**Background**

Small mines and contractors that follow narrow veins still drill many of their headings by hand. They need a single-boom drill jumbo: a self-driven rig that carries one rock drill to the face and holds it there. They order one rig at a time, often with their own lamps or valves, and repair it underground with hand tools. We expect to build 40 a year.

**Goals**

- Drill parallel holes anywhere on a face 3.3 m wide and 3.0 m high, and square into either wall of a drive 3.5 m wide.
- Drill at least 1.1 m deep in one pass, with 12 kN of feed force and at least 12 kW of blow power.
- Travel and set up where there is no mains: 5.5 km/h on the level, and a climb of 1 in 5.
- Keep all four wheels on the floor when one stands 85 mm high.
- Shelter the driver under a roof that bears 60 kN on its middle. While drilling, the roof stands at least 2.4 m above the floor.

**Constraints**

- In travel: at most 1.35 m wide, 2.05 m high and 10.5 t. The body, boom apart, turns inside a radius of 5.6 m.
- The narrowest drive in which it drills is 2.5 m wide.
- Supply while drilling: 400 V three-phase, 60 kW, from a socket up to 65 m away, and mine water.
- It takes the customers' R32 drill steels and 45 mm button bits.
- Wet, gritty air, falling stones and rough floors.
- The maker is a mining-machinery builder with its own machining, fabrication, paint and test bays, and regular suppliers of castings, forgings, gears, heat treatment, profiles, mouldings, hydraulics and switchgear.

# The design

## What the drive and the thrust ask

The rig must be slim in travel and broad when it drills. The feed force sets most loads: 12 kN, pointing back along the drive for face holes and across it for wall holes. With the boom right out, a wall hole puts that force over 4 m from the boom's root.

| Choice | Taken | What loses, and why |
|---|---|---|
| Steering | Frame hinged in the middle, ±30° | Steered front wheels: even with the frame narrowed to 300 mm, the inner tyre turns only 26° with 30 mm of clearance, and the front corner sweeps 6.2 m |
| Stance | Front jacks on sliding beams, 2020 mm apart | Jacks inside the body's width: the far ones lift at an estimated 8 kN in the farthest roof hole |
| Reach | Telescope, 800 mm | Fixed short boom: misses the upper corner by 0.3 m. Fixed long boom: 0.8 m more overhang in every bend |
| Drill feed | Cylinder with ropes that double its stroke | Direct cylinder: 2500 mm long when out, even before piston and ends, in a 2580 mm beam |
| Roof | Rises 900 mm on two posts | Fixed roof at 2.4 m: too high to travel |

## A body that bends

The hinge lies 1000 mm behind the front axle and 1195 mm ahead of the rear one. At full lock the rear axle runs on a radius of (1195 cos 30° + 1000)/sin 30° = 4.07 m, and the tail corner sweeps 5.05 m. Two 60 mm pins, 431 mm apart in height, join the halves.

The rear axle rocks ±6° on a lengthwise pin. Over a track of 940 mm that lets one wheel stand 98 mm high. For drilling, two rear jacks take the frame off this pivot.

Each front jack beam is 50 mm plate, 179 mm deep. With 70 kN on the jack, 675 mm from the box's mouth, it bends with 177 MPa; 230 mm stay in the box. A 100 mm thick bumper is tail weight against the boom.

## Reaching the far corner

The boom turns 130 mm off the centre line, to leave room for its swing cylinder. The upper left corner is therefore the worst. With 35° of swing, 35° of lift and the telescope out, the roll-over's axis comes within 0.52 m of it. The steel runs 280 + 460 = 740 mm from that axis, so the corner is reached.

The inner tube is 120 × 140 × 15. Wall thrust acts 2.76 m ahead of the boom's mouth: 33 kNm, about 150 MPa before weight. The same moment presses the bronze pucks at its tail with 24 MPa.

At the tilt pivot the wall thrust gives 12 × 1.575 = 18.9 kNm across the pin. Ears welded outside the boom's cheeks make room for a 151 mm boss with two 60 mm bushes: about 50 MPa. Between the cheeks alone it would be nearly 90.

## A feed that turns across the drive

With the carriage back, the feed measures about 3.05 m from nose pad to hose loop, so it fits across 3.5 m. The carriage travels 1250 mm and the bit starts just inside the pad, for a hole of 1.24 m. The 50 mm cylinder at 125 bar pushes 24.5 kN, which the ropes halve to 12.3 kN. Ropes of 7 mm, breaking at 42 kN, have a factor of 3.4 and run on 130 mm sheaves.

In the drill, 373 mm² of net piston area should give 280 J at 50 Hz, or 14 kW. The rebounding shank is caught by a sleeve on percussion oil, which stops against its own housing and not on the chuck's bearings.

## What each axis needs and gets

Most cylinders work at 210 bar; the load-holding valves on boom and head open at 350.

- **Wheels:** 1 in 5 asks 20 kN with rolling drag. Four motors give 4 × 3.6/0.44 = 32.7 kN.
- **Boom swing:** shortest lever at 45° of lift and 35° of swing. Thrust square to the boom, 3.5 m out, asks 42 kNm; 43 are held.
- **Boom lift:** 238 kN on 185 mm gives 44 kNm. Weight and acceleration take an estimated 190 of the 210 bar at most; to be tested.
- **Feed tilt:** a face hole asks 12 × 0.74 = 8.9 kNm besides weight. It gives 21.5 lifting and about 15 pulling.
- **Feed swing:** 12 × 1.425 = 17.1 kNm asked, 25.8 held.
- **Cross tilt:** 12 × 0.46 = 5.5 kNm asked besides weight, 9.6 given.
- **Roll-over:** thrust runs along its axis or through it, so only weight turns it. The bought actuator gives 7.5 kNm; what weight asks, here and at both tilts, has to be worked out with the feed right out.
- **Drill rotation:** 348 Nm at the motor, through 21 and 46 teeth, gives about 625 Nm after losses.
- **Steering:** 11 kNm, to be proved on a rough floor.

## Pieces at 40 a year

Forty sets don't repay casting patterns or press tools, so nearly everything starts as plate, bar or tube.

| Pieces | Material | Process | What it asks of the shape |
|---|---|---|---|
| Frames, boom, head, cradle | S355 | Laser or flame cut, welded | Flat outlines; pin holes finished in line after welding |
| Mudguards, cabinet walls | S235 | Laser cut, folded | Constant section |
| Posts, sleeves, inner boom | S355 tube | Sawn | Constant section |
| Pivot pins | 42CrMo4 | Turned, hardened, ground | Grooves for keepers or circlips |
| Bushes, boom pads | Phosphor bronze | Turned; pads cut from plate | Flanges take end thrust |
| Feed beam, pad holders | 6061-T6 | Extruded, sawn, drilled | Rails and T-slots in the profile |
| Feed pads | Acetal | Extruded, sawn | Screws take up 3 mm of wear |
| Drill housings | 42CrMo4 | Flame cut, milled | Flat bevels, straight bores |
| Piston, liner, gears, spool | 16MnCr5 | Turned, case-hardened, ground; gears hobbed | Hard running faces |

We buy engine, motors, pumps, valves, cylinders, roll-over, wheels, bearings, switchgear and drill string.

## Power, cable and hoses

A 30 kW diesel drives the travel pump and a 37 l/min pump for steering, jacks, roof and boom, so the rig sets up without mains. On the cable, a 45 kW motor drives the drilling pump; water pump and compressor add 7 kW.

Six drill hoses run through three hoops on the boom, with a hanging loop for the telescope, and are joined at bulkheads on roll-over and feed. Each stretch can be changed alone. Hoses cross the steering hinge in slack bows.

## Building and servicing it

Weld and paint the frames, press in the bushes, hang the axle and join the halves. Then fit wheels, jacks, power units, switchgear and roof. Boom, head and cradle follow. Feed and drill are built on the bench and set on last. With the front head off, flushing head, stop ring and shank slide out forwards. Most pivots have grease nipples at the pin's end.

## Check against the brief

- **Face 3.3 × 3.0 m:** reach met, worst corner included, but missed in a drive of just that size. Nose pad and hoses stand out past the steel, so the outermost holes lie further in there. How far has to be worked out, and the buyer asked whether that will do or whether those holes may be angled outward. Each axis has its own lever, so the driller sets the feed parallel by eye; how true the holes run needs a trial.
- **Square into walls at 3.5 m:** length met, 3.05 m. High wall holes are missed until the rig has the wider rear stance named under the weak spots.
- **Depth 1.1 m:** met, 1.24 m.
- **Feed force 12 kN:** to be tested; 12.3 kN before friction, with pressure in reserve.
- **Blow power 12 kW:** to be tested; 14 kW estimated.
- **No mains, 5.5 km/h, 1 in 5:** met on the diesel, 6.5 km/h and 32.7 kN of pull.
- **One wheel 85 mm high:** met, 98 mm.
- **Roof, 60 kN:** to be tested. The posts bend with about 140 MPa, and the lifting cylinder holds 193 bar before the roof's own weight; its valve must be set above the two together.
- **Roof 2.4 m up:** met, 2.75 m.
- **Travel size:** met, 1.22 m wide over the bolt heads and 1.85 m high, with the boom 11° down and the feed lying level above it.
- **Mass 10.5 t:** met as drawn, 9.1 t; that leaves 1.4 t for the rear beams to come.
- **Turning, 5.6 m:** met, 5.05 m.
- **Drive 2.5 m wide:** met, 2.21 m over the outriggers.
- **400 V, 60 kW, 65 m:** reach met, about 75 m with three turns left on the drum. Full power, and with it all drilling, is had only with most of the cable paid out, as told below. The motors are rated 45 + 7 = 52 kW; the kilowatts that they draw with losses, and the flow of mine water, have to be worked out.
- **R32 steels, 45 mm bits:** met in diameter, the bit in a 60 mm bore. The steel is drawn 1665 mm long; the buyer must say whether theirs are.
- **Own lamps or valves, hand tools:** all bolt on, lamps by one M12 stud; other valves need a new console plate. Repair underground is to be tried.
- **Wet, gritty air, falling stones, rough floors:** to be tested.
- **40 a year:** met by the processes; not costed.

Weak spots:

- In the worst pose the far jacks are estimated to lift at 12.6 kN, barely above the feed force. The feed extension can push 41 kN at 210 bar, so in high wall holes it may only set the nose pad. Before release the rear jacks must slide out on beams too, far enough that the far ones stay down with a safe margin under the feed force, and the extension's relief valve must be set below what that stance bears. Both have to be worked out, and the beams cost mass and room in the rear frame. The model has neither the beams nor the new setting yet.
- Boom swing holds its worst hole, square to the boom, with 2% to spare. The valve's setting can scatter by more, so the cylinder needs a larger bore or a longer lever before release.
- Full power draws about 103 A, which the cable bears only with one layer on the drum. Some 68 m must be off it, even close to the socket. The breaker doesn't guard against a full reel, so a second contact in the reel's limit switch keeps the pump motor off until one layer, eight turns, is left. Does the buyer accept laying out 68 m even beside the socket?

design.py (build123d, millimetres) builds the pieces and their assembly, and ends with product, the parts list, where each made piece names the folder of its shop programs. Part 1 of 9:

FILE: design.py
"""Narrow-vein single-boom drill jumbo: articulated carrier, telescopic boom, rope feed and hydraulic rock drill."""

import math
from collections import namedtuple
from functools import cache

from build123d import *


def grid(du, dv, u=0, v=0):
    """Four places at the corners of a rectangle."""
    return [(u + a * du / 2, v + b * dv / 2) for a in (-1, 1) for b in (-1, 1)]


def ring(d, count, start=0, u=0, v=0):
    """Places evenly spaced on a pitch circle."""
    turns = [math.radians(start + 360 * k / count) for k in range(count)]
    return [(u + d / 2 * math.cos(a), v + d / 2 * math.sin(a)) for a in turns]


def pair(inner, t):
    """Where two plates of thickness t start, if their inner faces stand at plus and minus inner."""
    return inner, -inner - t


# ---------------------------------------------------------------- Sizes
# The carrier faces -y with its front axle at y = 0. Each link of the boom has x ahead, y to its left and z up.

BOOM_SWING, BOOM_LIFT, TELESCOPE = -13, -21, 420
FEED_TILT, FEED_SWING, ROLL_OVER, CROSS_TILT = 18, -28, -90, 84
CANOPY_UP = 220

# Ranges
STEER, OSCILLATION = 30, 6
SWING_RANGE, LIFT_RANGE, TILT_RANGE, CROSS_RANGE = (-35, 35), (-25, 45), (-45, 25), (0, 90)
TELESCOPE_STROKE, EXTENSION_RANGE, CANOPY_STROKE = 800, (-450, 750), 900  # telescope and extension give 2000 together
FEED_RANGE, JACK_RANGE, REAR_JACK_RANGE = (-45, 1205), (-250, 150), (-220, 100)
PISTON_RANGE, SPOOL_RANGE, SHANK_RANGE, RECOIL_RANGE = (-33, 20), (-5, 5), (0, 20), (-4, 0)

# Pivots: hardened pins in flanged bronze bushes; a keeper plate in a groove holds each, and its tongue stops it turning
BIG_PIN, HEAD_PIN, TILT_PIN_D, PIN_PLAY, PRESS, CLIP_PLAY = 60, 50, 70, 0.1, 0.1, 0.3
BUSH_SHRINK = 0.08  # the press closes a bush's bore by this much, so it is turned that much larger; the lugs are honed in line after welding
BUSH_WALL, BUSH_LENGTH, BUSH_FLANGE, END_PLAY = 5, {BIG_PIN: 30, HEAD_PIN: 45}, 4, 0.5
LONG_BUSH = 60  # tilt pivot and cardan, which take a large moment across their pins
KEEPER_T, KEEPER_W, KEEPER_PITCH, KEEPER_DEPTH, TONGUE = 10, 40, 60, 6, 7
WELD_FIT = 0.4  # a boss in its cut hole
EDGE_BREAK = 0.4  # cut edges that lie open to the hand are ground back so far before painting, and small pieces tumbled; they are drawn square
BOSS_END = BUSH_FLANGE + END_PLAY
CIRCLIPS = {  # DIN 471: thickness, the groove's diameter and width, lug, width, hole, gap
    20: (1.2, 19, 1.3, 4, 2.6, 2, 3.6), 25: (1.2, 23.9, 1.3, 4.4, 3, 2, 4.2), 35: (1.5, 33, 1.6, 5.6, 3.9, 2.5, 5),
    40: (1.75, 37.5, 1.85, 6, 4.4, 2.5, 5.6), 50: (2, 47, 2.15, 6.9, 5.1, 2.5, 6.3), 55: (2, 52, 2.15, 7.2, 5.4, 2.5, 7),
}
PIN_END, CLIP_END = 20, 7
CLEARANCE = {8: 9, 10: 11, 12: 13.5, 16: 17.5, 20: 22}  # ISO 273, medium
HEX_HEAD = {8: (13, 5.3), 10: (16, 6.4), 12: (18, 7.5), 16: (24, 10)}  # ISO 4017: across flats, height
HEX_NUT = {8: (13, 6.8), 12: (18, 10.8), 16: (24, 14.8), 20: (30, 18)}  # ISO 4032

# Carrier
HALF_WIDTH, WHEELBASE, HINGE_Y, FACE_Y, TAIL_Y = 600, 2195, 1000, -630, 4105
TYRE_R, TYRE_W, RIM_D, TRACK = 440, 260, 381, 470  # 10.00 x 15
GROUND_CLEARANCE, PLATE, FRAME_T = 220, 25, 40
FLOOR = GROUND_CLEARANCE + PLATE
MOTOR_X, MOTOR_D, MOTOR_FLANGE = 310, 240, 25
MOTOR_BOLTS, WHEEL_STUDS = ring(300, 8, 22.5), ring(205, 8)
HUB_FACE, HUB_SPIGOT, RIM_DISC = 150, 150, 14

# Front frame
FRONT_IN, FRONT_END, FRONT_TOP, FRONT_STEP = MOTOR_X - FRAME_T, 780, 790, 740
DECK_Y, NOSE_LENGTH, NOSE_ANGLE = (-180, 500), 230, 19
JACK_X, JACK_Y, JACK_DEPTH, FACE_T = 505, -555, 120, 15  # 40 clear of the tyres
BEAM_X, BEAM_TOP, HOUSING_Z, SLANT_X = 385, 540, (495, 905), (280, 425)
JACK_BARREL, JACK_BOLTS, FOOT_H = 100, ring(72, 4, 45), 50
# Each front jack stands on a beam that slides out of the cross box, to a span of 2020. The two beams lie side by side, with their cylinders above them
OUTRIGGER_STROKE, OUTRIGGER_T, OUTRIGGER_Z, OUTRIGGER_TAIL, OUTRIGGER_PLAY, DIVIDER_T = 505, 50, (FLOOR + PLATE, 450), -400, 1, 15
OUTRIGGER_Y, OUTRIGGER_MOUTH = (JACK_DEPTH + DIVIDER_T) / 4, 335
OUTRIGGER_BASE, OUTRIGGER_EYE, OUTRIGGER_RAM_Z, OUTRIGGER_PORT, SHOULDER = -240, 425, 503, 175, 70
JACK_SLEEVE, JACK_FLOOR_Z, JACK_LUG_Z, GUARD_TOP = (110, 110, 4), (471, 491), (515, 527), HOUSING_Z[1] - 4
SUPPORT_Y, SUPPORT_Z = 300, FRONT_TOP + PLATE
BAR, BAR_X, BAR_Y, BAR_TOP = 70, 520, 420, 1445
LAMP_X, CONSOLE_T, CONSOLE_STOP = 548, 10, (370, 395)
CONSOLE_Z = BAR_TOP + CONSOLE_T

# Steering hinge and rear axle
HINGE_BOSS, HINGE_BOSS_D, HINGE_NOSE = 70, 120, 110
HINGE_GAP = HINGE_BOSS + 2 * BOSS_END
STEER_Z, STEER_BASE, STEER_EYE = 515, (170, 350), (190, HINGE_Y)
AXLE_BOX, AXLE_WALL, AXLE_BOSS, BOSS_D = 300, 20, 310, 100
AXLE_PLAY = 1  # at each end: the hangers are welded in singly, and stand up to 2 closer than drawn
AXLE_GAP = AXLE_BOSS / 2 + BUSH_FLANGE + AXLE_PLAY

# Rear frame and body
REAR_IN, REAR_START, REAR_TOP, DECK_END, BUMPER_T = 220, 1150, 755, 3040, 100
REAR_OUT, DECK_Z, REAR_END = REAR_IN + FRAME_T, REAR_TOP + PLATE, TAIL_Y - BUMPER_T
AXLE_STOP = TYRE_R + AXLE_BOX / 2 / math.cos(math.radians(OSCILLATION)) + REAR_OUT * math.tan(math.radians(OSCILLATION))
HINGE_Z = (FLOOR + HINGE_GAP / 2, REAR_TOP - HINGE_GAP / 2)
SKID_Y, SHELF_Z, SHELF_Y, SHELF_T, FUEL_FLOOR = 3250, 480, 2690, 20, 390
POD_END, POD_W, FUEL_DRAIN_Z = 1695, HALF_WIDTH - REAR_OUT - 10, FUEL_FLOOR + 35  # 50 clear of the tyres; the right pod holds 60 l of fuel
SKID_ANGLE = math.degrees(math.atan2(SHELF_Z - FLOOR, REAR_END - SKID_Y))
BULKHEAD_Y, BODY_TOP, GUARD_Z, GUARD_KNEE, GUARD_T = 1730, 1420, 980, ((2330, 980), (2690, 735)), 10
SKIN, BODY_Y, BAY_END, TANK_END, ENGINE_BAY = 4, BULKHEAD_Y + 10, 2430, 2770, 3360
SKIN_X, TANK_X, CABINET_X, CABINET_Y = HALF_WIDTH - SKIN, -290, 290, 1160
HOOD_ANGLE, HOOD_LAP, HOOD_BOLT_Z = 6, 700, 728
REAR_JACK_Y, REAR_JACK_TOP, REAR_JACK_PORT = SHELF_Y + FACE_T + JACK_DEPTH / 2, REAR_TOP - 20, 420  # they keep the frame from rocking on its axle
SKIRT_X, GREASE_POINT = SKIN_X - 20, (60, 590)  # the axle pin is greased through a hose from the steering hinge
HOOD_BOLTS = (2850, 3450, 3930)
COVER_T, COVER_BOLTS = 10, [(-270, 2150), (-270, 2700), (250, 2480), (250, 2700)]
BAY_DOOR, CABINET_DOOR, GRILLE = (390, 370, 2160, 1205), (540, 540, 1440, 1100), (440, 450, 3690, 1010)  # length, height, y, z
REAR_GRILLE, DOOR_LAP, CABINET_SPANS = (-230, 230), 40, 3
REEL_Y, REEL_Z, REEL_D, DRUM_D, REEL_X, REEL_T, WEB_X = 2900, 1210, 880, 440, (300, 590), 6, 420
REEL_MOTOR_BOLTS, SLIP_RING_BOLTS = ring(95, 4, 45), ring(240, 3, 90)
CABLE_D, CABLE_END_X, CLAMP_BOLTS = 32, 395, [(-32, -172), (32, -172)]  # the cable's inner end is clamped to the reel's web
# The cable leaves by four rollers on a mast at the tail, 100 over the hood
MAST_Y, FAIRLEAD_AT, FAIRLEAD_BOLTS, FAIRLEAD_WINDOW = REAR_END + 15, (sum(REEL_X) / 2, 1410), grid(250, 160), 130
ROLLER_D, ROLLER_L, ROLLER_OFFSET, ROLLER_Z, ROLLER_AXLE = 80, 208, 62, (52, 136), 20

# Canopy, in its lowest place
POST, SLEEVE, POST_X, POST_FOOT = (70, 140, 10), (90, 160, 8), 160, 255
SLEEVE_TOP, ROOF_RIB_T, ROOF_LIP = 1600, 10, 12
SLEEVE_ROOM = 0.8  # all round a sleeve in the deck's cut-out, for the scatter of rolled tube
POST_Y = BULKHEAD_Y - SLEEVE[1] / 2
ROOF_Z, ROOF_T, ROOF_X, ROOF_Y, ROOF_CORNER, SKIRT_H = 1840, 10, (-470, 470), (350, 1800), (130, 200), 55
CANOPY_PIN_Z, CANOPY_LAMP, CANOPY_BOLTS = 1760, (-390, 480), grid(110, 84)

# Units on the carrier: where each stands, and its feet
SEAT_AT, SEAT_FEET, SEAT_H = (0, 1340), grid(420, 200), 100  # a low seat: 960 under the lowered roof
# IEC 60072 frame 225M, IM B35: feet 356 x 311, 149 behind the flange FF400, shaft height 225
PUMP_MOTOR_AT, PUMP_MOTOR_FEET, PUMP_AXIS, PUMP_BOLTS, PUMP_FACE, PUMP_FLANGE = (0, 2505), grid(356, 311), 225, ring(400, 8, 22.5), -311 / 2 - 149, (448, 20)
ENGINE_AT, ENGINE_FEET, TRAVEL_PUMP_BOLTS = (0, 3680), grid(2 * REAR_IN + FRAME_T, 400), ring(230, 4, 45)
STEERING_PUMP_Z, STEERING_PUMP_BOLTS = 225, [(-53, 0), (53, 0)]  # SAE A flange on the diesel's power take-off
WATER_PUMP_AT, WATER_PUMP_FEET = (-420, 3100), grid(260, 320)
COMPRESSOR_AT, COMPRESSOR_FEET = (-420, 3690), grid(270, 380)
BATTERIES_AT, BATTERY_FEET = [(420, 3090), (420, 3690)], [(-120, 0), (120, 0)]
ISOLATOR_AT, ISOLATOR_FEET = (345, 860), [(-50, 0), (50, 0)]
COOLER_AT, COOLER_FEET = (360, 2040), grid(160, 300)
FILTER_AT, FILTER_FEET = (530, 2040), [(0, -75), (0, 75)]
RETURN_FILTER_AT, OIL_CAP_AT, FUEL_CAP_AT = (-445, 2560), (-445, 2300), (-520, 1640)
CONTACTORS_AT, BREAKER_AT, TRANSFORMER_AT = [(1260 + 90 * k, 1130) for k in range(5)], (1440, 1290), (1440, 930)
CONTACTOR_FEET, BREAKER_FEET, TRANSFORMER_FEET = [(-65, 0), (65, 0)], [(0, -90), (0, 90)], [(0, -110), (0, 110)]
SWITCHGEAR_UNITS = [*((at, CONTACTOR_FEET) for at in CONTACTORS_AT), (BREAKER_AT, BREAKER_FEET), (TRANSFORMER_AT, TRANSFORMER_FEET)]
MOUNTING_T, EARTH_STUD, EARTH_STRAP = 12, (1600, 1240), [(-200, 700), (-450, 1230)]
GASKET_T, GASKET_GAP, SPACER_D, HANDLE_AT = 6, 4, 14, (365, BREAKER_AT[0])  # twelve screws draw the door onto spacers, and squeeze the foam by a third
TRANSIT_WAYS = [(0, 24, 25), (24, 27, 8), (28, 5, 20), (22, -22, 20), (-22, -24, 12), (-32, -4, 12), (-2, -34, 16), (-27, 20, 12)]  # place in the cabinet's hole, cable
LOOM_HOLE, HOSE_HOLE, CABINET_HOLE, SUCTION_PORTS = 60, 100, (450, 1330), [(1950, 1030), (2720, 1190)]
DIESEL_SUCTION, DRAIN_PORT = (-370, 1030), (-520, 1090)  # in the tank's back, under the oil: both diesel pumps draw 76 l/min at 1 m/s
AIR_COOLER_AT, AIR_COOLER_FEET = (520, 1100), grid(90, 290)
FILLER, FUEL_PORT, WATER_INLET, TAIL_PIPE, WELD_NUT_HOLE = 36, (1300, 435), (-548, 600), (150, 285), 10.5

# Operator's station
DRILL_VALVES_AT, DRILL_VALVE_FEET = [(-62, 500), (48, 500)], [(0, -115), (0, 115)]
CONSOLE_WING, CONSOLE_WINGS_AT = (140, 100, 6), [(104, 408), (-118, 408)]  # length, height, thickness
SECTION, END_COVER, LEVER_STAGGER, VALVE_SLOT = 38, 23, 40, 100  # sectional valves with their ports below, each over a slot; 27 between the knobs
BOOM_VALVE_AT, BOOM_LEVERS = (-293, 580), 8
TRAM_VALVE_AT, TRAM_LEVERS = (270, 580), 6
BOOM_VALVE_FEET, TRAM_VALVE_FEET = (grid(levers * SECTION, 156) for levers in (BOOM_LEVERS, TRAM_LEVERS))
BOOM_SECTIONS, TRAM_SECTIONS = ([(x + SECTION * (k - (levers - 1) / 2), y) for k in range(levers)] for (x, y), levers in ((BOOM_VALVE_AT, BOOM_LEVERS), (TRAM_VALVE_AT, TRAM_LEVERS)))
# The driver's feet and joystick stay on the rear frame, on a plate that covers the steering hinge
FOOT_PLATE_T, FOOT_PLATE_NOSE, TOE_GUARD_H = 10, [(-420, 900), (-200, 600), (200, 600), (420, 900)], 120
FOOT_PLATE_Z, FOOT_PLATE_BOLTS = DECK_Z + FOOT_PLATE_T, [(side * x, y) for side in (-1, 1) for x, y in ((85, 1020), (170, 1120))]
DRIVING_VALVE_AT, DRIVING_VALVE_FEET = (-310, 1060), [(0, -65), (0, 65)]
GAUGES_AT, GAUGE_SEAT = [(-100, 440), (-30, 440)], 135
CONTROL_AT, CONTROL_BOX, CONTROL_FEET = (-305, 1850), (270, 230, 400), grid(310, 150, 0, 115)
METERS, BUTTONS, STOP_BUTTON = [(45, 350), (45, 285)], [(x, z) for x in (-50, 0, 50) for z in (170, 220)], (-60, 290)
CONTROL_FLOOR, CONTROL_LOOM, PANEL_HOLE, WASHER_T = 10, (95, 115), 22.5, 1.6
CONTROL_SCREWS, RELAY_AT, RELAY_FEET = grid(236, 366, 0, 210), (-40, 115), [(0, -72), (0, 72)]
LUBRICATOR_AT, LUBRICATOR_FEET = (455, 1960), [(0, -125), (0, 125)]
RETURN_HOSE_AT, ROOF_LOOM_AT = (-190, RETURN_FILTER_AT[1]), (0, 1790)
BOTTLE_AT, BOTTLE_FEET = (380, 2280), [(-105, 0), (105, 0)]
REAR_LAMPS = [(x, TAIL_Y - 48) for x in (-480, 480)]

# Boom root
SWING_X, SWING_Y, LIFT_X, LIFT_Z = -130, 160, 180, 1300
SWING_BOSS, SWING_BOSS_D, SWING_FOOT = 410, 110, 970
SWING_HEAD = SWING_FOOT + SWING_BOSS + 2 * BOSS_END
LINK_RIBS, LIFT_BOSS = (1075, 1200, 1345), 190
LINK_IN = LIFT_BOSS / 2 + BOSS_END
LIFT_BASE, LIFT_EYE = (148, 1010), (900, -195)
CARDAN_AT, CARDAN, CARDAN_REACH, SWING_EYE, SWING_FORK = (170, 150), 100, 90, (760, 168, 40), 24
# The cardan's two bushes span the line of the swing cylinder's force at every lift (70 MPa at their edges), and their flanges take its upright 133 kN (40 MPa)
CARDAN_LUG_T, CARDAN_SEAT, CARDAN_NOSE, CARDAN_Z = 50, 48, 40, (-95, 55)
CARDAN_LUGS = LIFT_Z + CARDAN_Z[1] + BOSS_END, LIFT_Z + CARDAN_Z[0] - BOSS_END - CARDAN_LUG_T

# Boom tubes, retracted
INNER_W, INNER_H, INNER_WALL, INNER_X = 120, 140, 15, (120, 1500)
BOOM_WALL, BOOM_END, COLLAR_T = 20, 1320, 20
PAD_T, PAD_SHIM, PAD_PLAY, PUCK_PLAY = 10, 2, 0.2, 0.5  # the shims are picked to set the pads' play
BOOM_GAP = PAD_T + PAD_SHIM + PAD_PLAY
BOOM_IN_Y, BOOM_IN_Z = INNER_W / 2 + BOOM_GAP, INNER_H / 2 + BOOM_GAP
BOOM_OUT_Y = BOOM_IN_Y + BOOM_WALL
PAD_X, PAD_BOLTS, PUCK_X, PUCK_SPIGOT = 1280, [(-20, 0), (20, 0)], 165, 20
TELESCOPE_BASE, TELESCOPE_EYE = 90, 1545
HOOPS_X, HEAD_HOOP_X, HOOP_REACH, HOOP_Z = (300, 1130), 1420, 115, 35
FLOW_VALVE_AT, FLOW_VALVE_BOLTS = (920, -75), [(-35, 0), (35, 0)]

# Boom head
TILT_X, HEAD_BOX_X, CHEEK_T, HEAD_BOSS_D = 1660, 1345, 20, 90
# Drilling a side wall puts 19.5 kNm across the tilt pin: 51 MPa in its bushes, 73 at their edges
EAR_IN, EAR_X, EAR_R, TILT_BOSS_D = INNER_W / 2 + CHEEK_T, 1450, 70, 110
TILT_BOSS = 2 * (EAR_IN - BOSS_END)
TILT_BASE, TILT_EYE, TILT_FORK = (1020, -230), (30, -220), 28
YOKE_X, YOKE_BOSS, RIB_Z, GUARD_Y, GUARD_X = 150, 145, 50, 118, (-520, 115)
YOKE_IN, CORE_X = YOKE_BOSS / 2 + BOSS_END, (77, 102)
GUARD_LAP = (100, 190)  # between these the guard plates lie on the ribs and are welded to them: they carry the feed swing's 134 kN
HEAD_BASE, HEAD_EYE, FLANGE_X, FLANGE_D = (-460, 245), (60, 228), 120, 270
ROLL_BOLTS, ROLL_FLANGE, ROLL_D, ROLL_END = ring(236, 12, 15), 35, 200, 560
BRACKET_BOLTS, BRACKET_IN, BRACKET_FLAT = [(y, z) for y in (-25, 25) for z in (-70, 0, 70)], 45, -115
CROSS_AT, CROSS_EYE, CROSS_BASE, CROSS_BOSS_D = (820, 280), (680, 160), (-600, -40), 80
DOWEL, ROLL_DOWELS, BRACKET_DOWELS = 20, ring(190, 2), ring(164, 2)  # pressed into the roll-over, they share its torque with the bolts
DOWEL_SLOT = (21, 20.05)  # each flange takes one dowel in a hole and the other in this radial slot, which allows for the scatter of their pitch
BULKHEAD_T = 12
UNION_ENDS, NIPPLE_END, HOSE_END, HOSE_END_GRIP = (-45, 40), 32, 50, 11  # a hose end's length, and how far it screws on
ROLL_PORTS = [(y, z) for y in (-255, -205, -155) for z in (35, 125)]
FEED_PORTS = [(y, z) for y in (-280, -230, -180) for z in (110, 200)]

# Cradle and feed, about the cross pin
CRADLE_X, CRADLE_W, CRADLE_Z = (-620, 1200), 140, (55, 145)
SEAT_T, CRADLE_PADS_X, EXTENSION_X, EXTENSION_Z = 15, (460, 1100), (-260, 1780), 100
FEED_X, FEED_BOTTOM, CHANNEL_Z, CHANNEL_Y, FEED_WALL_Y, FEED_RIB = (-720, 1860), 172, 222, 50, 60, (72, 243, 277)
RAIL_Y, RAIL_Z, RAIL, STRIP_T = 70, (195, 315), 17, 1
RAILS = [(y, z) for y in (-RAIL_Y, RAIL_Y) for z in RAIL_Z]
HOLDER_H, HOLDER_OUT, HOLDER_BOLT, PAD_BACK = 70, 56, 42, 28
PAD_STEP, PAD_WEAR = 17, 3  # two screws take up a pad's wear, and shims then fill the room behind it
PAD_NECK, PAD_FOOT, SLOT_PLAY = 19, 22, 0.3  # half widths of a pad, and its play at each side of the T-slot: both are left as extruded
SHORT_HOLDER, LONG_HOLDER, SHORT_BOLTS, LONG_BOLTS = 200, 470, (-60, 60), (-120, -40, 40, 120)
SLIDE_Z, SLIDE_Y = RAIL_Z[1] + HOLDER_H / 2, RAIL_Y + HOLDER_OUT
CARRIAGE_X, CARRIAGE_T, GUIDE_X, GUIDE_T, GUIDE_RING_X = -50, 20, 900, 15, 850
STEEL_Z, FEED_RAM_Z, FEED_RAM_X, SHEAVES_X = 460, 265, (-672, 960), (-580, 910)
# The front sheave stands upright on the cylinder's axis, so the pull rope doesn't lift it; lips in the beam hold both guide blocks down
ROPE_D, SHEAVE_R, SHEAVE_RIM, ROPE_GROOVE, GROOVE_FLARE = 7, 65, (72, 14), 3.75, 10  # 42 kN ropes carry 12 kN, round 18.6 times their diameter
SHEAVE_BEARING, SHEAVE_SEAT = (40, 62, 23), 61.97  # sealed needle roller bearing NA4908-2RS
REAR_SHEAVE_Z, BLOCK_TOP, LIP_Y, LIP_T, TROUGH = 341, 301.7, 38, 10, (10, 189)
ROPE_TAIL, ROPE_NOSE, ROPE_ANCHORS, TERMINAL = (0, FEED_RAM_Z - SHEAVE_R), (42, 336), [(0, FEED_RAM_Z + SHEAVE_R), (-57, 339)], (70, 120)
AXLE_FOOT, AXLE_FOOT_D, AXLE_SCREW_Y = 308, 52, 25
COVER_Z, SHEAVE_COVER_T, COVER_POSTS, ANCHOR_X, BUNDLE_BOLTS = REAR_SHEAVE_Z + SHEAVE_BEARING[2] / 2, 15, [(-661, -26), (-661, 26)], -280, [(-572, -70), (-600, -74)]
COVER_TOP = COVER_Z + SHEAVE_COVER_T
TOW_Y, TOW_X, TOW_RANGE, TOW_BOLTS = SLIDE_Y + 2.3, (-50, 150), (-345, 45), [(x, SLIDE_Z + GUIDE_T / 2) for x in (880, 920)]
RIB_SCREWS = (-130, -330, -540)
STOP_X, STOP_T = CARRIAGE_X - LONG_HOLDER / 2 + FEED_RANGE[0], 25
STOP_BOLTS = [(STOP_X - x, FEED_RAM_Z - 5) for x in (20, 70)]
EXTENSION_BOLTS, STEM_BOLTS, STEM_Z, SHELF_IN, FEED_BULKHEAD_X = [(EXTENSION_X[1] + x, y) for x in (-105, -55, 55) for y in (-41, 41)], (230, 500, 600), 260, -137, 410
SHELF_RIBS = (175, 290, 520)
NOSE_T, NOSE_DEPTH, NOSE_Y, NOSE_Z, NOSE_PORTS = 20, 85, 225, (355, 500), [(-150, 220), (-150, 285)]
NOSE_FRONT = FEED_X[1] + NOSE_T + NOSE_DEPTH
NOSE_LUG_Z, NOSE_LUG_T, NOSE_LUG_BOLTS = 315, 15, [(FEED_X[1] - x, -157) for x in (25, 60, 95)]
NOSE_PAD_T, NOSE_PAD_BOLTS, GUIDE_BUSH, STEEL_HEX, STEEL_X = 90, [(-78, 0), (78, 0)], 55, 28, (425, 2090)

DRILL_HALF, DRILL_BORE, DRILL_FOOT = 75, 76, SLIDE_Z + CARRIAGE_T - STEEL_Z
BACK_X, CYLINDER_X, COVER_X, GEARBOX_X, FLUSH_X, FRONT_X, DRILL_NOSE = -500, -384, -188, -46, 100, 196, 356
SIDE_BOLTS, FRONT_BOLTS, FOOT_Y, FOOT_T = grid(110, 110), ring(124, 4), 87, 20
CYLINDER_FEET, FLUSH_FEET = (-262, -222), (125, 165)
MODULE, GEAR_TEETH, IDLER_TEETH, PINION_TEETH, BACKLASH, GEAR_X, GEAR_W = 2.5, 46, 22, 21, 0.2, -43, 45
IDLER_Y = MODULE * (GEAR_TEETH + IDLER_TEETH) / 2
PINION_Y = IDLER_Y + MODULE * (IDLER_TEETH + PINION_TEETH) / 2
GEAR_POCKET, BEARING_D, BEARING_BORE, BEARING_T = 52, 110, 60, 23.75  # taper roller bearing 30212
ROTATION_BOLTS, SHANK_HEX, SHANK_D, SHANK_X = [(PINION_Y, -53), (PINION_Y, 53)], 44, 38, -72
PINION_JOURNALS, MOTOR_HEX, NEEDLE_L, BEARING_SEAT, BEARING_SHIM = (40, 25), 22, 20, BEARING_D - 0.05, 0.5
PORT_DEPTH, WATER_X, MIST_X, BREATHER_X = 19, (FLUSH_X + FRONT_X) / 2, -120, -152
IDLER_AXLE, GEARBOX_DOWELS, GEARBOX_DOWEL, DOWEL_SEAT, SIDE_BOLT_L = 30, [(112, -48), (112, 48)], (10, 80), 15, 655
DOWEL_X = GEARBOX_X + DOWEL_SEAT - GEARBOX_DOWEL[1]
# Stop ring and front head each reach into the flushing housing, and centre it. With the front head off, flushing head, stop ring and shank slide out.
SPIGOT, STOP_RING_X, SHANK_ROOM = 10, FLUSH_X - 44, 66
WEEP_X, MIST_WAY, MIST_WAY_D = FLUSH_X + SPIGOT - 3, ring(92, 1, 135)[0], 8  # leaking water runs out; oil mist goes on to the front bush
MIST_JET_D, MIST_JET_L, MIST_JET_TURN, MIST_JET_SLANT, MIST_SPOT = 6, 58, 225, 30, (10, 4)  # the slanted way in the front head starts on a spot face: diameter, depth

# Percussion. The front chamber is always under pressure, and drives the piston back. 13 mm on, the collar uncovers the signal port:
# the spool then lets pressure into the larger rear chamber, which brakes the piston and drives the blow. Just before the blow the
# collar's groove opens the signal port to the tank, and the spool falls back. The piston turns 5 mm or more short of the back head.
# With 6.5 velocity heads lost in the 20 mm ways, 373 mm2 net give 280 to 305 J at 50 to 53 Hz on 190 to 210 bar at the drill: 14 to 16 kW, from 90 l/min with the leaks.
PISTON_LANDS, LAND_PLAY = (45, 55, 50), 0.06  # tail, collar, front
COLLAR_PLAY, GUIDE_PLAY = 0.14, 0.03  # the press closes the liner by 0.04; the piston still rides on its guides, clear of it
LINER_X, LINER_L, GUIDE_L, PISTON_X, THRUST_X = CYLINDER_X + 16, 164, 44, -432, -144
COLLAR = (42, 62, 113, 123)  # its rear edge, its groove and its front edge, from the liner's rear end, at half stroke
# Idle blow: 6 past the strike the collar shuts the pressure ports, and the oil ahead of it stops the piston in 11 of the cushion's 15.
# The floating shank lies 20 past the strike, the front guide 21 and the thrust sleeve's lip 22.
CUSHION_BORE, PISTON_NOSE = 55.1, 32
Way = namedtuple("Way", "y z gallery ring width port drilling cross")  # a gallery's place and size; its ring's place and width on the liner, and the ports' size; its cross drilling's size and z
PRESSURE_WAY, REAR_WAY, TANK_WAY, SIGNAL_WAY = WAYS = Way(46, 33, 18, 143, 14, 12, 14, 28), Way(56, 6, 20, 15, 20, 16, 18.5, 6), Way(54, -20, 14, 85, 6, 6, 14, -19), Way(36, -42, 16, 127, 6, 6, 10, -34)
GALLERY_END, SPOOL_PLAY = 13, 0.04  # a gallery runs on past its cross drilling
VALVE_AT, VALVE_BORES, VALVE_EDGES, VALVE_RING = (-456, 100), (24, 28), (-7, 21), (36, 14)  # an undercut ring lies behind each metering edge
VALVE_DRILLINGS = [(REAR_WAY, 20, 7), (SIGNAL_WAY, 10, -38)]  # from a gallery to the valve: size and z
# The spool's two pins run in the plugs. For the last 3 of its stroke a collar dips into the plug's dashpot, and it lands at under 2 m/s.
SPOOL_PIN, DASHPOT, SPOOL_COLLAR, PLUG_PLAY = (18, 59), (22, 3), 42, 0.1
VALVE_PLUG, PLUG_HEAD, PLUG_SOCKET, PLUG_RELIEF = (30, 14), (42, 6), (14, 8), 3
HOSE_PORTS_X, ACCUMULATORS, BACK_LOBE = -478, [(95, 20), (15, -20)], 140
HOSE_PORTS = [(VALVE_EDGES[1] + VALVE_RING[1] / 2, 36), (VALVE_EDGES[0] - VALVE_RING[1] / 2, 0)]  # z, and the y that each reaches; both cut straight into the valve's rings
TEST_PORT, TAIL_ROOM = (LINER_X + REAR_WAY.ring, REAR_WAY.cross), PISTON_X + PISTON_RANGE[0] - 0.2
# The room behind the piston is shut to the mine: it trades its oil mist with the room at the piston's nose
VENT_WAY, VENT_D, VENT_X = (0, 53), 14, -450
EXPANDERS = {20: (22, 20), 14: (16, 13), 10: (12, 10)}  # a cross drilling: diameter and length of the plug that shuts it
RING_GROOVE, FACE_GROOVE, FACE_SEAT = (2.4, 4), 1.5, 6  # for O-rings of 3 and of 2 mm: 20 and 25% of squeeze; a face seal's seat is so much wider than its gallery
LEAD_IN = (2.5, 20)  # length and angle, wherever an O-ring enters a bore
# Oil that leaks along the piston is drained to the tank ring before it reaches the seals
GUIDE_RINGS, GUIDE_DRAIN, GUIDE_SEAL, SMALL_WAY, DRAIN_WAY = (9, 21, 37.5), 29, 39, 10, (0, -55)
DRAINS_X = LINER_X - GUIDE_DRAIN, LINER_X + TANK_WAY.ring, LINER_X + LINER_L + GUIDE_DRAIN
# Recoil damper: percussion oil holds the stepped thrust sleeve forward with 14 kN, and the shank's rebound drives it back into the accumulator.
# It comes forward onto a wall of the damper stop, a housing that the side bolts clamp, so the chuck's bearings feel nothing of it.
DAMPER_BORE, DAMPER_STEP, DAMPER_WAY, DAMPER_RINGS = 70, -117, (-55, 0), (-131, -98)
DAMPER_STOP_X, DAMPER_RECESS, DAMPER_STOP_BORE, CAGE_ROOM = -92, (DRILL_BORE + 0.5, 8), 68, (98, 3)
DAMPER_FEEDS_X = LINER_X + PRESSURE_WAY.ring, DAMPER_STEP + 6

# Oil cylinders, 210 bar: bore, rod, tube, length closed, stroke, pin, width of the rear and of the front eye
Ram = namedtuple("Ram", "bore rod tube closed stroke pin rear front")
STEER_RAM = Ram(80, 45, 92, 548, 205, 35, 40, 40)
SWING_RAM = Ram(110, 45, 125, 660, 375, 40, 144, 30)
LIFT_RAM = Ram(120, 63, 136, 805, 335, 50, 197, 182)
TELESCOPE_RAM = Ram(63, 40, 75, TELESCOPE_EYE - TELESCOPE_BASE, TELESCOPE_STROKE, 25, 143, 89)
TILT_RAM = Ram(90, 50, 105, 500, 270, 35, 118, 54)
HEAD_RAM = Ram(90, 50, 105, 503, 295, 35, 138, 40)
CROSS_RAM = Ram(80, 40, 92, 460, 275, 35, 138, 88)
EXTENSION_RAM = Ram(50, 36, 60, EXTENSION_X[1] - EXTENSION_X[0] + EXTENSION_RANGE[0], EXTENSION_RANGE[1] - EXTENSION_RANGE[0], 20, 122, 30)
CANOPY_RAM = Ram(63, 40, 75, 1370, CANOPY_STROKE, 25, 0, 40)
OUTRIGGER_RAM = Ram(40, 25, 50, OUTRIGGER_EYE - OUTRIGGER_BASE, OUTRIGGER_STROKE, 20, 50, 22)

# ---------------------------------------------------------------- Frames of the links
PX, NX, PY, NY, NZ = Rot(0, 90, 0), Rot(0, -90, 0), Rot(-90, 0, 0), Rot(90, 0, 0), Rot(180, 0, 0)  # turn z to +x, -x, +y, -y, -z
CARRIER = Location()
AXLE = Pos(0, WHEELBASE, TYRE_R)
CANOPY = Pos(0, 0, CANOPY_UP)
REEL = Pos(0, REEL_Y, REEL_Z)
CONTROL = Pos(*CONTROL_AT, BODY_TOP + COVER_T)
JACKS = [Pos(JACK_X, JACK_Y, 0), Pos(-JACK_X, JACK_Y, 0) * Rot(0, 0, 180)]
REAR_JACKS = [Pos(JACK_X, REAR_JACK_Y, 0), Pos(-JACK_X, REAR_JACK_Y, 0) * Rot(0, 0, 180)]
HUBS = [Pos(side * MOTOR_X, y, TYRE_R) * turn for y in (0, WHEELBASE) for side, turn in ((1, PX), (-1, NX))]
LINK = Pos(SWING_X, SWING_Y, 0) * Rot(0, 0, BOOM_SWING - 90)
BOOM = LINK * Pos(LIFT_X, 0, LIFT_Z) * Rot(0, -BOOM_LIFT, 0)
INNER = BOOM * Pos(TELESCOPE, 0, 0)
TILT = INNER * Pos(TILT_X, 0, 0) * Rot(0, -FEED_TILT, 0)
YOKE = TILT * Pos(YOKE_X, 0, 0) * Rot(0, 0, FEED_SWING)
ROLL_BASE = YOKE * Pos(FLANGE_X + PLATE, 0, 0)
ROLL = ROLL_BASE * Rot(ROLL_OVER, 0, 0)
FEED = ROLL * Pos(CROSS_AT[0], 0, CROSS_AT[1]) * Rot(0, CROSS_TILT, 0)
DRILL = FEED * Pos(0, 0, STEEL_Z)


def spot(frame, x=0, y=0, z=0):
    return (frame * Pos(x, y, z)).position


def way(frame, x=0, y=0, z=0):
    return spot(frame, x, y, z) - frame.position


def aimed(base, eye, pin):
    """Places of a cylinder's barrel and rod, from the middles of its two pins and the way of the rear one."""
    along = (eye - base).normalized()
    return [Location(Plane(origin, x_dir=along, z_dir=along.cross(pin))) for origin in (base, eye)]


def kept(frame, at, out, toward):
    """Place of a pivot pin: on the outer face of a lug, with z pointing out and its keeper toward y."""
    return frame * Location(Plane(at, x_dir=Vector(toward).cross(Vector(out)), z_dir=out))


def ends(frame, length):
    """Places of the two bushes in a boss."""
    return [frame * turn * Pos(0, 0, length / 2) for turn in (Rot(), NZ)]


def clips(frame, d, grip):
    """Places of the two circlips on a cylinder's pin."""
    return [frame * turn * Pos(0, 0, grip / 2 + CLIP_PLAY + 0.05) for turn in (Rot(), NZ)]


def pin_end(grip):
    """From the middle of a cylinder's pin to its greased end."""
    return Pos(0, 0, grip / 2 + CLIP_END)


def under(at, feet):
    """The feet of a unit, seen from the plate that it stands on."""
    return [(at[0] + u, at[1] + v) for u, v in feet]


def screws_of(door, spans=1):
    """Round a door's edge, with so many spans to a side."""
    length, height, u, v = door
    steps = [k / spans - 0.5 for k in range(spans + 1)]
    return [(u + a * (length - DOOR_LAP + 10), v + b * (height - DOOR_LAP + 10)) for a in steps for b in steps if 0.5 in (abs(a), abs(b))]


def hood_z(y):
    """Height of the engine hood's underside."""
    return BODY_TOP - (y - TANK_END) * math.tan(math.radians(HOOD_ANGLE))


def keeper_offset(d):
    return d / 2 - KEEPER_DEPTH + KEEPER_W / 2 + 0.5


def keeper_bolts(pin, d):
    return [pin * Pos(u * KEEPER_PITCH / 2, keeper_offset(d), KEEPER_T) for u in (-1, 1)]


def pad_screws(length):
    return 20 - length / 2, length / 2 - 20


def holders(x, z):
    """Places of two pad holders on opposite rails; their tapped faces look away from the beam's middle."""
    flip = Rot(0, 180, 0) if z == RAIL_Z[0] else Rot()
    return [FEED * Pos(x, 0, z) * Rot(0, 0, turn) * Pos(0, RAIL_Y, 0) * flip for turn in (0, 180)]


SWING_BALL = BOOM * Pos(*SWING_EYE)
CARDAN_BLOCK = Pos(*CARDAN_AT, LIFT_Z) * Rot(0, 0, math.degrees(math.atan2(SWING_BALL.position.Y - CARDAN_AT[1], SWING_BALL.position.X - CARDAN_AT[0])))
STEER_ENDS = aimed(Vector(*STEER_BASE, STEER_Z), Vector(*STEER_EYE, STEER_Z), Vector(0, 0, 1))
SWING_ENDS = aimed(spot(CARDAN_BLOCK, CARDAN_REACH), SWING_BALL.position, way(CARDAN_BLOCK, y=1))
LIFT_ENDS = aimed(spot(LINK, LIFT_BASE[0], 0, LIFT_BASE[1]), spot(BOOM, LIFT_EYE[0], 0, LIFT_EYE[1]), way(BOOM, y=-1))
TELESCOPE_ENDS = aimed(spot(BOOM, TELESCOPE_BASE), spot(INNER, TELESCOPE_EYE), way(BOOM, y=1))
TILT_ENDS = aimed(spot(INNER, TILT_BASE[0], 0, TILT_BASE[1]), spot(TILT, TILT_EYE[0], 0, TILT_EYE[1]), way(TILT, y=-1))
HEAD_ENDS = aimed(spot(TILT, *HEAD_BASE), spot(YOKE, *HEAD_EYE), way(TILT, z=-1))
CROSS_ENDS = aimed(spot(FEED, CROSS_BASE[0], 0, CROSS_BASE[1]), spot(ROLL, CROSS_EYE[0], 0, CROSS_EYE[1]), way(FEED, y=1))
EXTENSION_ENDS = aimed(*(spot(FEED, x, 0, EXTENSION_Z) for x in EXTENSION_X), way(FEED, y=1))
CANOPY_ENDS = aimed(Vector(0, POST_Y, CANOPY_PIN_Z - CANOPY_RAM.closed), spot(CANOPY, 0, POST_Y, CANOPY_PIN_Z), Vector(0, 1, 0))
OUTRIGGER_BASES, OUTRIGGER_EYES = ([jack * Pos(x - JACK_X, -OUTRIGGER_Y, OUTRIGGER_RAM_Z) for jack in JACKS] for x in (OUTRIGGER_BASE, OUTRIGGER_EYE))
OUTRIGGER_ENDS = [aimed(base.position, eye.position, Vector(0, 0, 1)) for base, eye in zip(OUTRIGGER_BASES, OUTRIGGER_EYES)]
OUTRIGGER_PINS = [eye * Pos(0, 0, (JACK_FLOOR_Z[0] + JACK_LUG_Z[1]) / 2 - OUTRIGGER_RAM_Z) for eye in OUTRIGGER_EYES]
OUTRIGGER_PIVOTS = [(side * OUTRIGGER_BASE, -side * OUTRIGGER_Y) for side in (1, -1)]

HINGE_PINS = [kept(CARRIER, (0, HINGE_Y, z + HINGE_GAP / 2 + PLATE), (0, 0, 1), (0, 1, 0)) for z in HINGE_Z]
AXLE_PIN = kept(AXLE, (0, AXLE_GAP + PLATE, 0), (0, 1, 0), (0, 0, 1))
SWING_PIN = kept(CARRIER, (SWING_X, SWING_Y, SWING_HEAD + PLATE), (0, 0, 1), (0, 1, 0))
CARDAN_PIN = kept(CARRIER, (*CARDAN_AT, CARDAN_LUGS[0] + CARDAN_LUG_T), (0, 0, 1), (0, 1, 0))
LIFT_PIN = kept(LINK, (LIFT_X, -LINK_IN - PLATE, LIFT_Z), (0, -1, 0), (0, 0, -1))
TILT_PIN = kept(INNER, (TILT_X, -EAR_IN - PLATE, 0), (0, -1, 0), (-1, 0, 0))
YOKE_PIN = kept(YOKE, (0, 0, YOKE_IN + PLATE), (0, 0, 1), (1, 0, 0))
CROSS_PIN = kept(FEED, (0, -CRADLE_W / 2 - 20, 0), (0, -1, 0), (0, 0, 1))
ENGINE = Pos(*ENGINE_AT, REAR_TOP)
CABINET_SCREWS = screws_of(CABINET_DOOR, CABINET_SPANS)
AIR_COOLER = Pos(AIR_COOLER_AT[0], ENGINE_BAY + 10, AIR_COOLER_AT[1]) * PY
FAIRLEAD = Pos(FAIRLEAD_AT[0], MAST_Y + PLATE, FAIRLEAD_AT[1]) * PY
FAIRLEAD_ROLLERS = [FAIRLEAD * Rot(0, 0, turn) * Pos(0, ROLLER_OFFSET, ROLLER_Z[turn % 180 > 0]) for turn in (0, 180, 90, 270)]
PUMP_MOTOR = Pos(*PUMP_MOTOR_AT, DECK_Z)
DRILLING_PUMP, TRAVEL_PUMP = PUMP_MOTOR * Pos(0, PUMP_FACE, PUMP_AXIS) * NY, ENGINE * Pos(0, -280, -20) * NY
STEERING_PUMP = ENGINE * Pos(0, -280, STEERING_PUMP_Z) * NY
GRILLES = [Pos(side * HALF_WIDTH, *GRILLE[2:]) * Rot(90, side * 90, 0) for side in (1, -1)] + [Pos(x, REAR_END + SKIN, GRILLE[3]) * PY for x in REAR_GRILLE]
SWITCHGEAR = lambda at: Pos(CABINET_X + SKIN + MOUNTING_T, *at) * PX
EARTH_LUGS = [SWITCHGEAR(EARTH_STUD) * Rot(0, 0, 90), Pos(*EARTH_STRAP[0], FRONT_STEP + 15), Pos(*EARTH_STRAP[1], DECK_Z) * Rot(0, 0, 180)]
LAMPS = [*(Pos(x, BAR_Y + 50, BAR_TOP + 8) for x in (LAMP_X, -LAMP_X)), CANOPY * Pos(*CANOPY_LAMP, ROOF_Z - SKIRT_H - 10) * NZ]
PANEL_UNITS = [CONTROL * Pos(x, -SKIN, z) * NY for x, z in (*METERS, *BUTTONS, STOP_BUTTON)]
CHUCK = DRILL * Pos(GEARBOX_X, 0, 0) * PX * Rot(0, 0, 90)
IDLER, PINION = (DRILL * Pos(GEARBOX_X, y, 0) * PX * Rot(0, 0, 90 + turn) for y, turn in ((IDLER_Y, 180 / IDLER_TEETH), (PINION_Y, 180)))
STRING = DRILL * PX * Rot(0, 0, 90)
BEARINGS = [DRILL * Pos(GEARBOX_X - BEARING_T, 0, 0) * PX, DRILL * Pos(GEARBOX_X + GEAR_POCKET + BEARING_T, 0, 0) * NX]
PISTON_GUIDES = [DRILL * Pos(LINER_X, 0, 0) * NX, DRILL * Pos(LINER_X + LINER_L, 0, 0) * PX]
VALVE = DRILL * Pos(*VALVE_AT, 0)
MIST_JET = Rot(0, 0, MIST_JET_TURN) * Pos(math.hypot(*MIST_WAY), 0, 0) * Rot(0, -MIST_JET_SLANT, 0)  # its mouth, on the front head
ROLL_UNIONS, FEED_UNIONS = [ROLL * Pos(ROLL_END + BULKHEAD_T, *at) * PX for at in ROLL_PORTS], [FEED * Pos(FEED_BULKHEAD_X, *at) * NX for at in FEED_PORTS]
ON_UNION = [Pos(0, 0, UNION_ENDS[1] - HOSE_END_GRIP), Pos(0, 0, UNION_ENDS[0] + HOSE_END_GRIP) * NZ]
DRILL_NIPPLES = [*(DRILL * Pos(HOSE_PORTS_X, BACK_LOBE, z) * PY for z, _ in HOSE_PORTS), DRILL * Pos(WATER_X, DRILL_HALF, 0) * PY, DRILL * Pos(MIST_X, PINION_Y + 48, 0) * PY]
SHEAVES = [FEED * Pos(SHEAVES_X[0], 0, REAR_SHEAVE_Z), FEED * Pos(SHEAVES_X[1], 0, FEED_RAM_Z) * PY]
BOOM_FACES = [(Rot(turn, 0, 0), INNER_W / 2 if turn % 180 else INNER_H / 2) for turn in (0, 90, 180, 270)]
CRADLE_HOLDERS = [place for x in CRADLE_PADS_X for place in holders(x, RAIL_Z[0])]
GUIDE_HOLDERS, CARRIAGE_HOLDERS = holders(GUIDE_X, RAIL_Z[1]), holders(CARRIAGE_X, RAIL_Z[1])

# ---------------------------------------------------------------- Features
CUT = Mode.SUBTRACT


def outline(*corners, mode=Mode.ADD):
    """A polygon through (u, v); a third number rounds that corner."""
    face = Face(Wire.make_polygon([corner[:2] for corner in corners]))
    for u, v, *radius in corners:
        if radius:
            face = face.fillet_2d(radius[0], [face.vertices().sort_by_distance((u, v, 0))[0]])
    add(face, mode=mode)


def both_sides(*corners):
    """The corners of the right half, followed by those of the left."""
    return [*corners, *((-u, *rest) for u, *rest in reversed(corners))]


def around(*places):
    """An outline that runs anticlockwise through corners (u, v) and round circles (u, v, radius)."""
    wheels = [(Vector(u, v), radius[0] if radius else 0) for u, v, *radius in places]
    normals = [math.atan2((b - a).Y, (b - a).X) - math.acos((r - s) / (b - a).length) for (a, r), (b, s) in zip(wheels, wheels[1:] + wheels[:1])]
    on = lambda wheel, angle: wheel[0] + Vector(math.cos(angle), math.sin(angle)) * wheel[1]
    edges = []
    for k, wheel in enumerate(wheels):
        before, after = normals[k - 1], normals[k]
        if wheel[1]:
            edges.append(Edge.make_three_point_arc(on(wheel, before), on(wheel, before + (after - before) % math.tau / 2), on(wheel, after)))
        edges.append(Edge.make_line(on(wheel, after), on(wheels[(k + 1) % len(wheels)], after)))
    add(Face(Wire(edges)))

def panel(u0, u1, v0, v1, radius=0, mode=Mode.ADD):
    with Locations(((u0 + u1) / 2, (v0 + v1) / 2)):
        if radius:
            RectangleRounded(abs(u1 - u0), abs(v1 - v0), radius, mode=mode)
        else:
            Rectangle(abs(u1 - u0), abs(v1 - v0), mode=mode)


def holes(d, *places):
    with Locations(*places):
        Circle(d / 2, mode=CUT)


def pin_holes(d, at, keeper):
    """A pivot pin's hole, and the two M12 holes of its keeper, which lies at that angle."""
    holes(d, at)
    with Locations(Pos(*at) * Rot(0, 0, keeper - 90)):
        holes(12, *((u * KEEPER_PITCH / 2, keeper_offset(d)) for u in (-1, 1)))


def dowel_holes(hole, slot):
    """A reamed hole, and a slot that points at it."""
    holes(DOWEL, hole)
    with Locations(slot):
        SlotOverall(*DOWEL_SLOT, mode=CUT)


def rope_seat(at, angle):
    """A hole for the shank of a rope's stop, with a slot that lets the rope in from that side."""
    with Locations(Pos(*at) * Rot(0, 0, angle)):
        Circle(6.25, mode=CUT)
        Rectangle(30, ROPE_D + 1, align=(Align.MIN, Align.CENTER), mode=CUT)


def doorway(door, spans=1):
    length, height, u, v = door
    panel(u - length / 2 + DOOR_LAP, u + length / 2 - DOOR_LAP, v - height / 2 + DOOR_LAP, v + height / 2 - DOOR_LAP, 20, CUT)
    holes(WELD_NUT_HOLE, *screws_of(door, spans))


def folded(t, radius, *corners):
    """The section of a folded sheet: one face runs through the corners, and the metal lies to its left."""
    points = [Vector(*corner) for corner in corners]
    runs = [(b - a).normalized() for a, b in zip(points, points[1:])]
    lefts = [Vector(-run.Y, run.X) for run in runs]
    near, far = [corners[0]], [tuple(points[0] + lefts[0] * t)[:2]]
    for point, before, after in zip(points[1:], lefts, lefts[1:]):
        inward = before.cross(after).Z > 0
        near.append((point.X, point.Y, radius + t * inward))
        far.append((*tuple(point + (before + after) * (t / (1 + before.dot(after))))[:2], radius + t * (not inward)))
    outline(*near, corners[-1], tuple(points[-1] + lefts[-1] * t)[:2], *reversed(far))


def box_section(w, h, wall):
    RectangleRounded(w, h, 1.5 * wall)
    RectangleRounded(w - 2 * wall, h - 2 * wall, 0.5 * wall, mode=CUT)


def block(x0, x1, y0, y1, z0, z1, radius=0, mode=Mode.ADD):
    solid = Solid.make_box(x1 - x0, y1 - y0, z1 - z0, Plane((x0, y0, z0)))
    add(solid.fillet(radius, solid.edges()) if radius else solid, mode=mode)


def barrel(axis, d, start, end, *places, mode=Mode.ADD):
    """Round bosses along "x", "y" or "z", at places in the other two coordinates."""
    for u, v in places or [(0, 0)]:
        origin, along = {"x": ((start, u, v), (1, 0, 0)), "y": ((u, start, v), (0, 1, 0)), "z": ((u, v, start), (0, 0, 1))}[axis]
        add(Solid.make_cylinder(d / 2, end - start, Plane(origin, z_dir=along)), mode=mode)


def bore(axis, d, start, end, *places):
    barrel(axis, d, start, end, *places, mode=CUT)


def hexagon(flats, start, end, plane=Plane.XY, mode=Mode.ADD):
    corners = ring(flats / math.cos(math.pi / 6), 6)
    add(Solid.extrude(plane.offset(start) * Face(Wire.make_polygon(corners)), plane.z_dir * (end - start)), mode=mode)


def foot_plate(w, length, t, d, feet):
    """The foot of a bought unit, with holes for bolts of size d."""
    block(-w / 2, w / 2, -length / 2, length / 2, 0, t)
    bore("z", CLEARANCE[d], 0, t, *feet)


def lever(x, y, z, height):
    barrel("z", 10, z, z + height, (x, y))
    add(Pos(x, y, z + height) * Solid.make_sphere(14))


def sleeve_profile(outer, inner, length, edge=1):
    """Half section of a plain sleeve from z = 0, with chamfered ends."""
    r, s = inner / 2, outer / 2
    outline((r + edge, 0), (s - edge, 0), (s, edge), (s, length - edge), (s - edge, length), (r + edge, length), (r, length - edge), (r, edge))


def spur_teeth(teeth):
    """Involute teeth of 20 degrees, with one tooth on +x."""
    pitch, pressure = MODULE * teeth / 2, math.radians(20)
    base, root, tip = pitch * math.cos(pressure), pitch - 1.25 * MODULE, pitch + MODULE
    involute = lambda angle: math.tan(angle) - angle
    half = lambda r: (math.pi * MODULE / 2 - BACKLASH) / (2 * pitch) + involute(pressure) - involute(math.acos(min(base / r, 1)))
    at = lambda r, angle: Vector(r * math.cos(angle), r * math.sin(angle))
    low, step, edges = max(base, root), math.tau / teeth, []
    for k in range(teeth):
        rise, fall = ([at(r, k * step + side * half(r)) for r in (low, (2 * low + tip) / 3, tip)] for side in (-1, 1))
        edges += [Edge.make_three_point_arc(*rise), Edge.make_line(rise[2], fall[2]), Edge.make_three_point_arc(*fall[::-1])]
        gap = [at(root, k * step + half(root)), at(root, (k + 1) * step - half(root))]
        edges.append(Edge.make_line(*gap))
        if root < base:
            edges += [Edge.make_line(fall[0], gap[0]), Edge.make_line(gap[1], at(low, (k + 1) * step - half(low)))]
    add(Face(Wire(edges)))


def thread(male, d, pitch, start, end):
    return {"male": male, "d": d, "pitch": pitch, "from": list(start), "to": list(end)}


# ---------------------------------------------------------------- Families of pieces
def pivot_pin(d, grip, drilled=True):
    r, neck, end = (d - PIN_PLAY) / 2, d / 2 - KEEPER_DEPTH, PIN_END
    with BuildPart() as pin:
        with BuildSketch(Plane.XZ):
            outline((0, -grip), (r - 2, -grip), (r, 2 - grip), (r, end - 2), (r - 2, end), (0, end))
            panel(neck, r, 0, KEEPER_T + 0.6, mode=CUT)
        revolve(axis=Axis.Z)
        if drilled:
            grease = -PLATE - BOSS_END - BUSH_LENGTH[d] - 2.5
            bore("z", 10, end - 10, end)  # M10 x 1 for the grease nipple
            bore("z", 9, grease - 3, end)
            bore("y", 4, 0, r, (0, grease))  # into the room between the bushes
        bore("y", 13, neck - TONGUE - 1, r, (0, KEEPER_T / 2))  # for the keeper's tongue
    return pin.part


def cylinder_pin(d, grip, eye=None):
    """Held by two circlips. Where an eye of this width swings on it, it is drilled for grease."""
    _, groove, slot, *_ = CIRCLIPS[d]
    r, end = (d - PIN_PLAY) / 2, grip / 2 + CLIP_END
    with BuildPart() as pin:
        with BuildSketch(Plane.XZ):
            outline((0, -end), (r - 1, -end), (r, 1 - end), (r, end - 1), (r - 1, end), (0, end))
            for side in (-1, 1):
                panel(groove / 2, r, side * (grip / 2 + CLIP_PLAY), side * (grip / 2 + CLIP_PLAY + slot), mode=CUT)
        revolve(axis=Axis.Z)
        if eye:
            grease = max(eye / 2 - 20, 0)
            bore("z", 10, end - 10, end)  # M10 x 1 for the grease nipple
            bore("z", 9, grease - 3, end)
            bore("y", 4, 0, r, (0, grease))
    return pin.part


def pivot_boss(outer, d, length, bush=None):
    """A boss to weld in, bored for a bush at each end; the room between them holds grease."""
    seat, s, end, depth = d / 2 + BUSH_WALL, outer / 2, length / 2, (bush or BUSH_LENGTH[d]) + 2
    half = [(seat - 2.5, end - depth), (seat, end - depth), (seat, end - 1), (seat + 1, end), (s - 1, end), (s, end - 1)]
    with BuildPart() as boss:
        with BuildSketch(Plane.XZ):
            outline(*half, *((r, -z) for r, z in reversed(half)))
        revolve(axis=Axis.Z)
    return boss.part


def flanged_bush(d, length=None):
    r, s, rim, end = (d + BUSH_SHRINK) / 2, d / 2 + BUSH_WALL + PRESS / 2, d / 2 + 15, -(length or BUSH_LENGTH[d])
    with BuildPart() as bush:
        with BuildSketch(Plane.XZ):
            outline((r, end), (s - 1, end), (s, end + 1), (s, 0), (rim, 0), (rim, BUSH_FLANGE), (r + 1, BUSH_FLANGE), (r, BUSH_FLANGE - 1))
        revolve(axis=Axis.Z)
    return bush.part


def pad_holder(length, bolts):
    with BuildPart() as holder:
        with BuildSketch(Plane.YZ.offset(-length / 2)):
            panel(3, HOLDER_OUT, -HOLDER_H / 2, HOLDER_H / 2, 3)
            panel(3, PAD_BACK, -PAD_NECK - SLOT_PLAY, PAD_NECK + SLOT_PLAY, mode=CUT)  # T-slot for the pad
            panel(PAD_STEP - PAD_WEAR, PAD_BACK, -PAD_FOOT - SLOT_PLAY, PAD_FOOT + SLOT_PLAY, mode=CUT)
        extrude(amount=length)
        bore("z", 12, 3, HOLDER_H / 2, *((x, HOLDER_BOLT) for x in bolts))
        bore("y", 8, PAD_BACK, HOLDER_OUT, *((x, 0) for x in pad_screws(length)))
    return holder.part
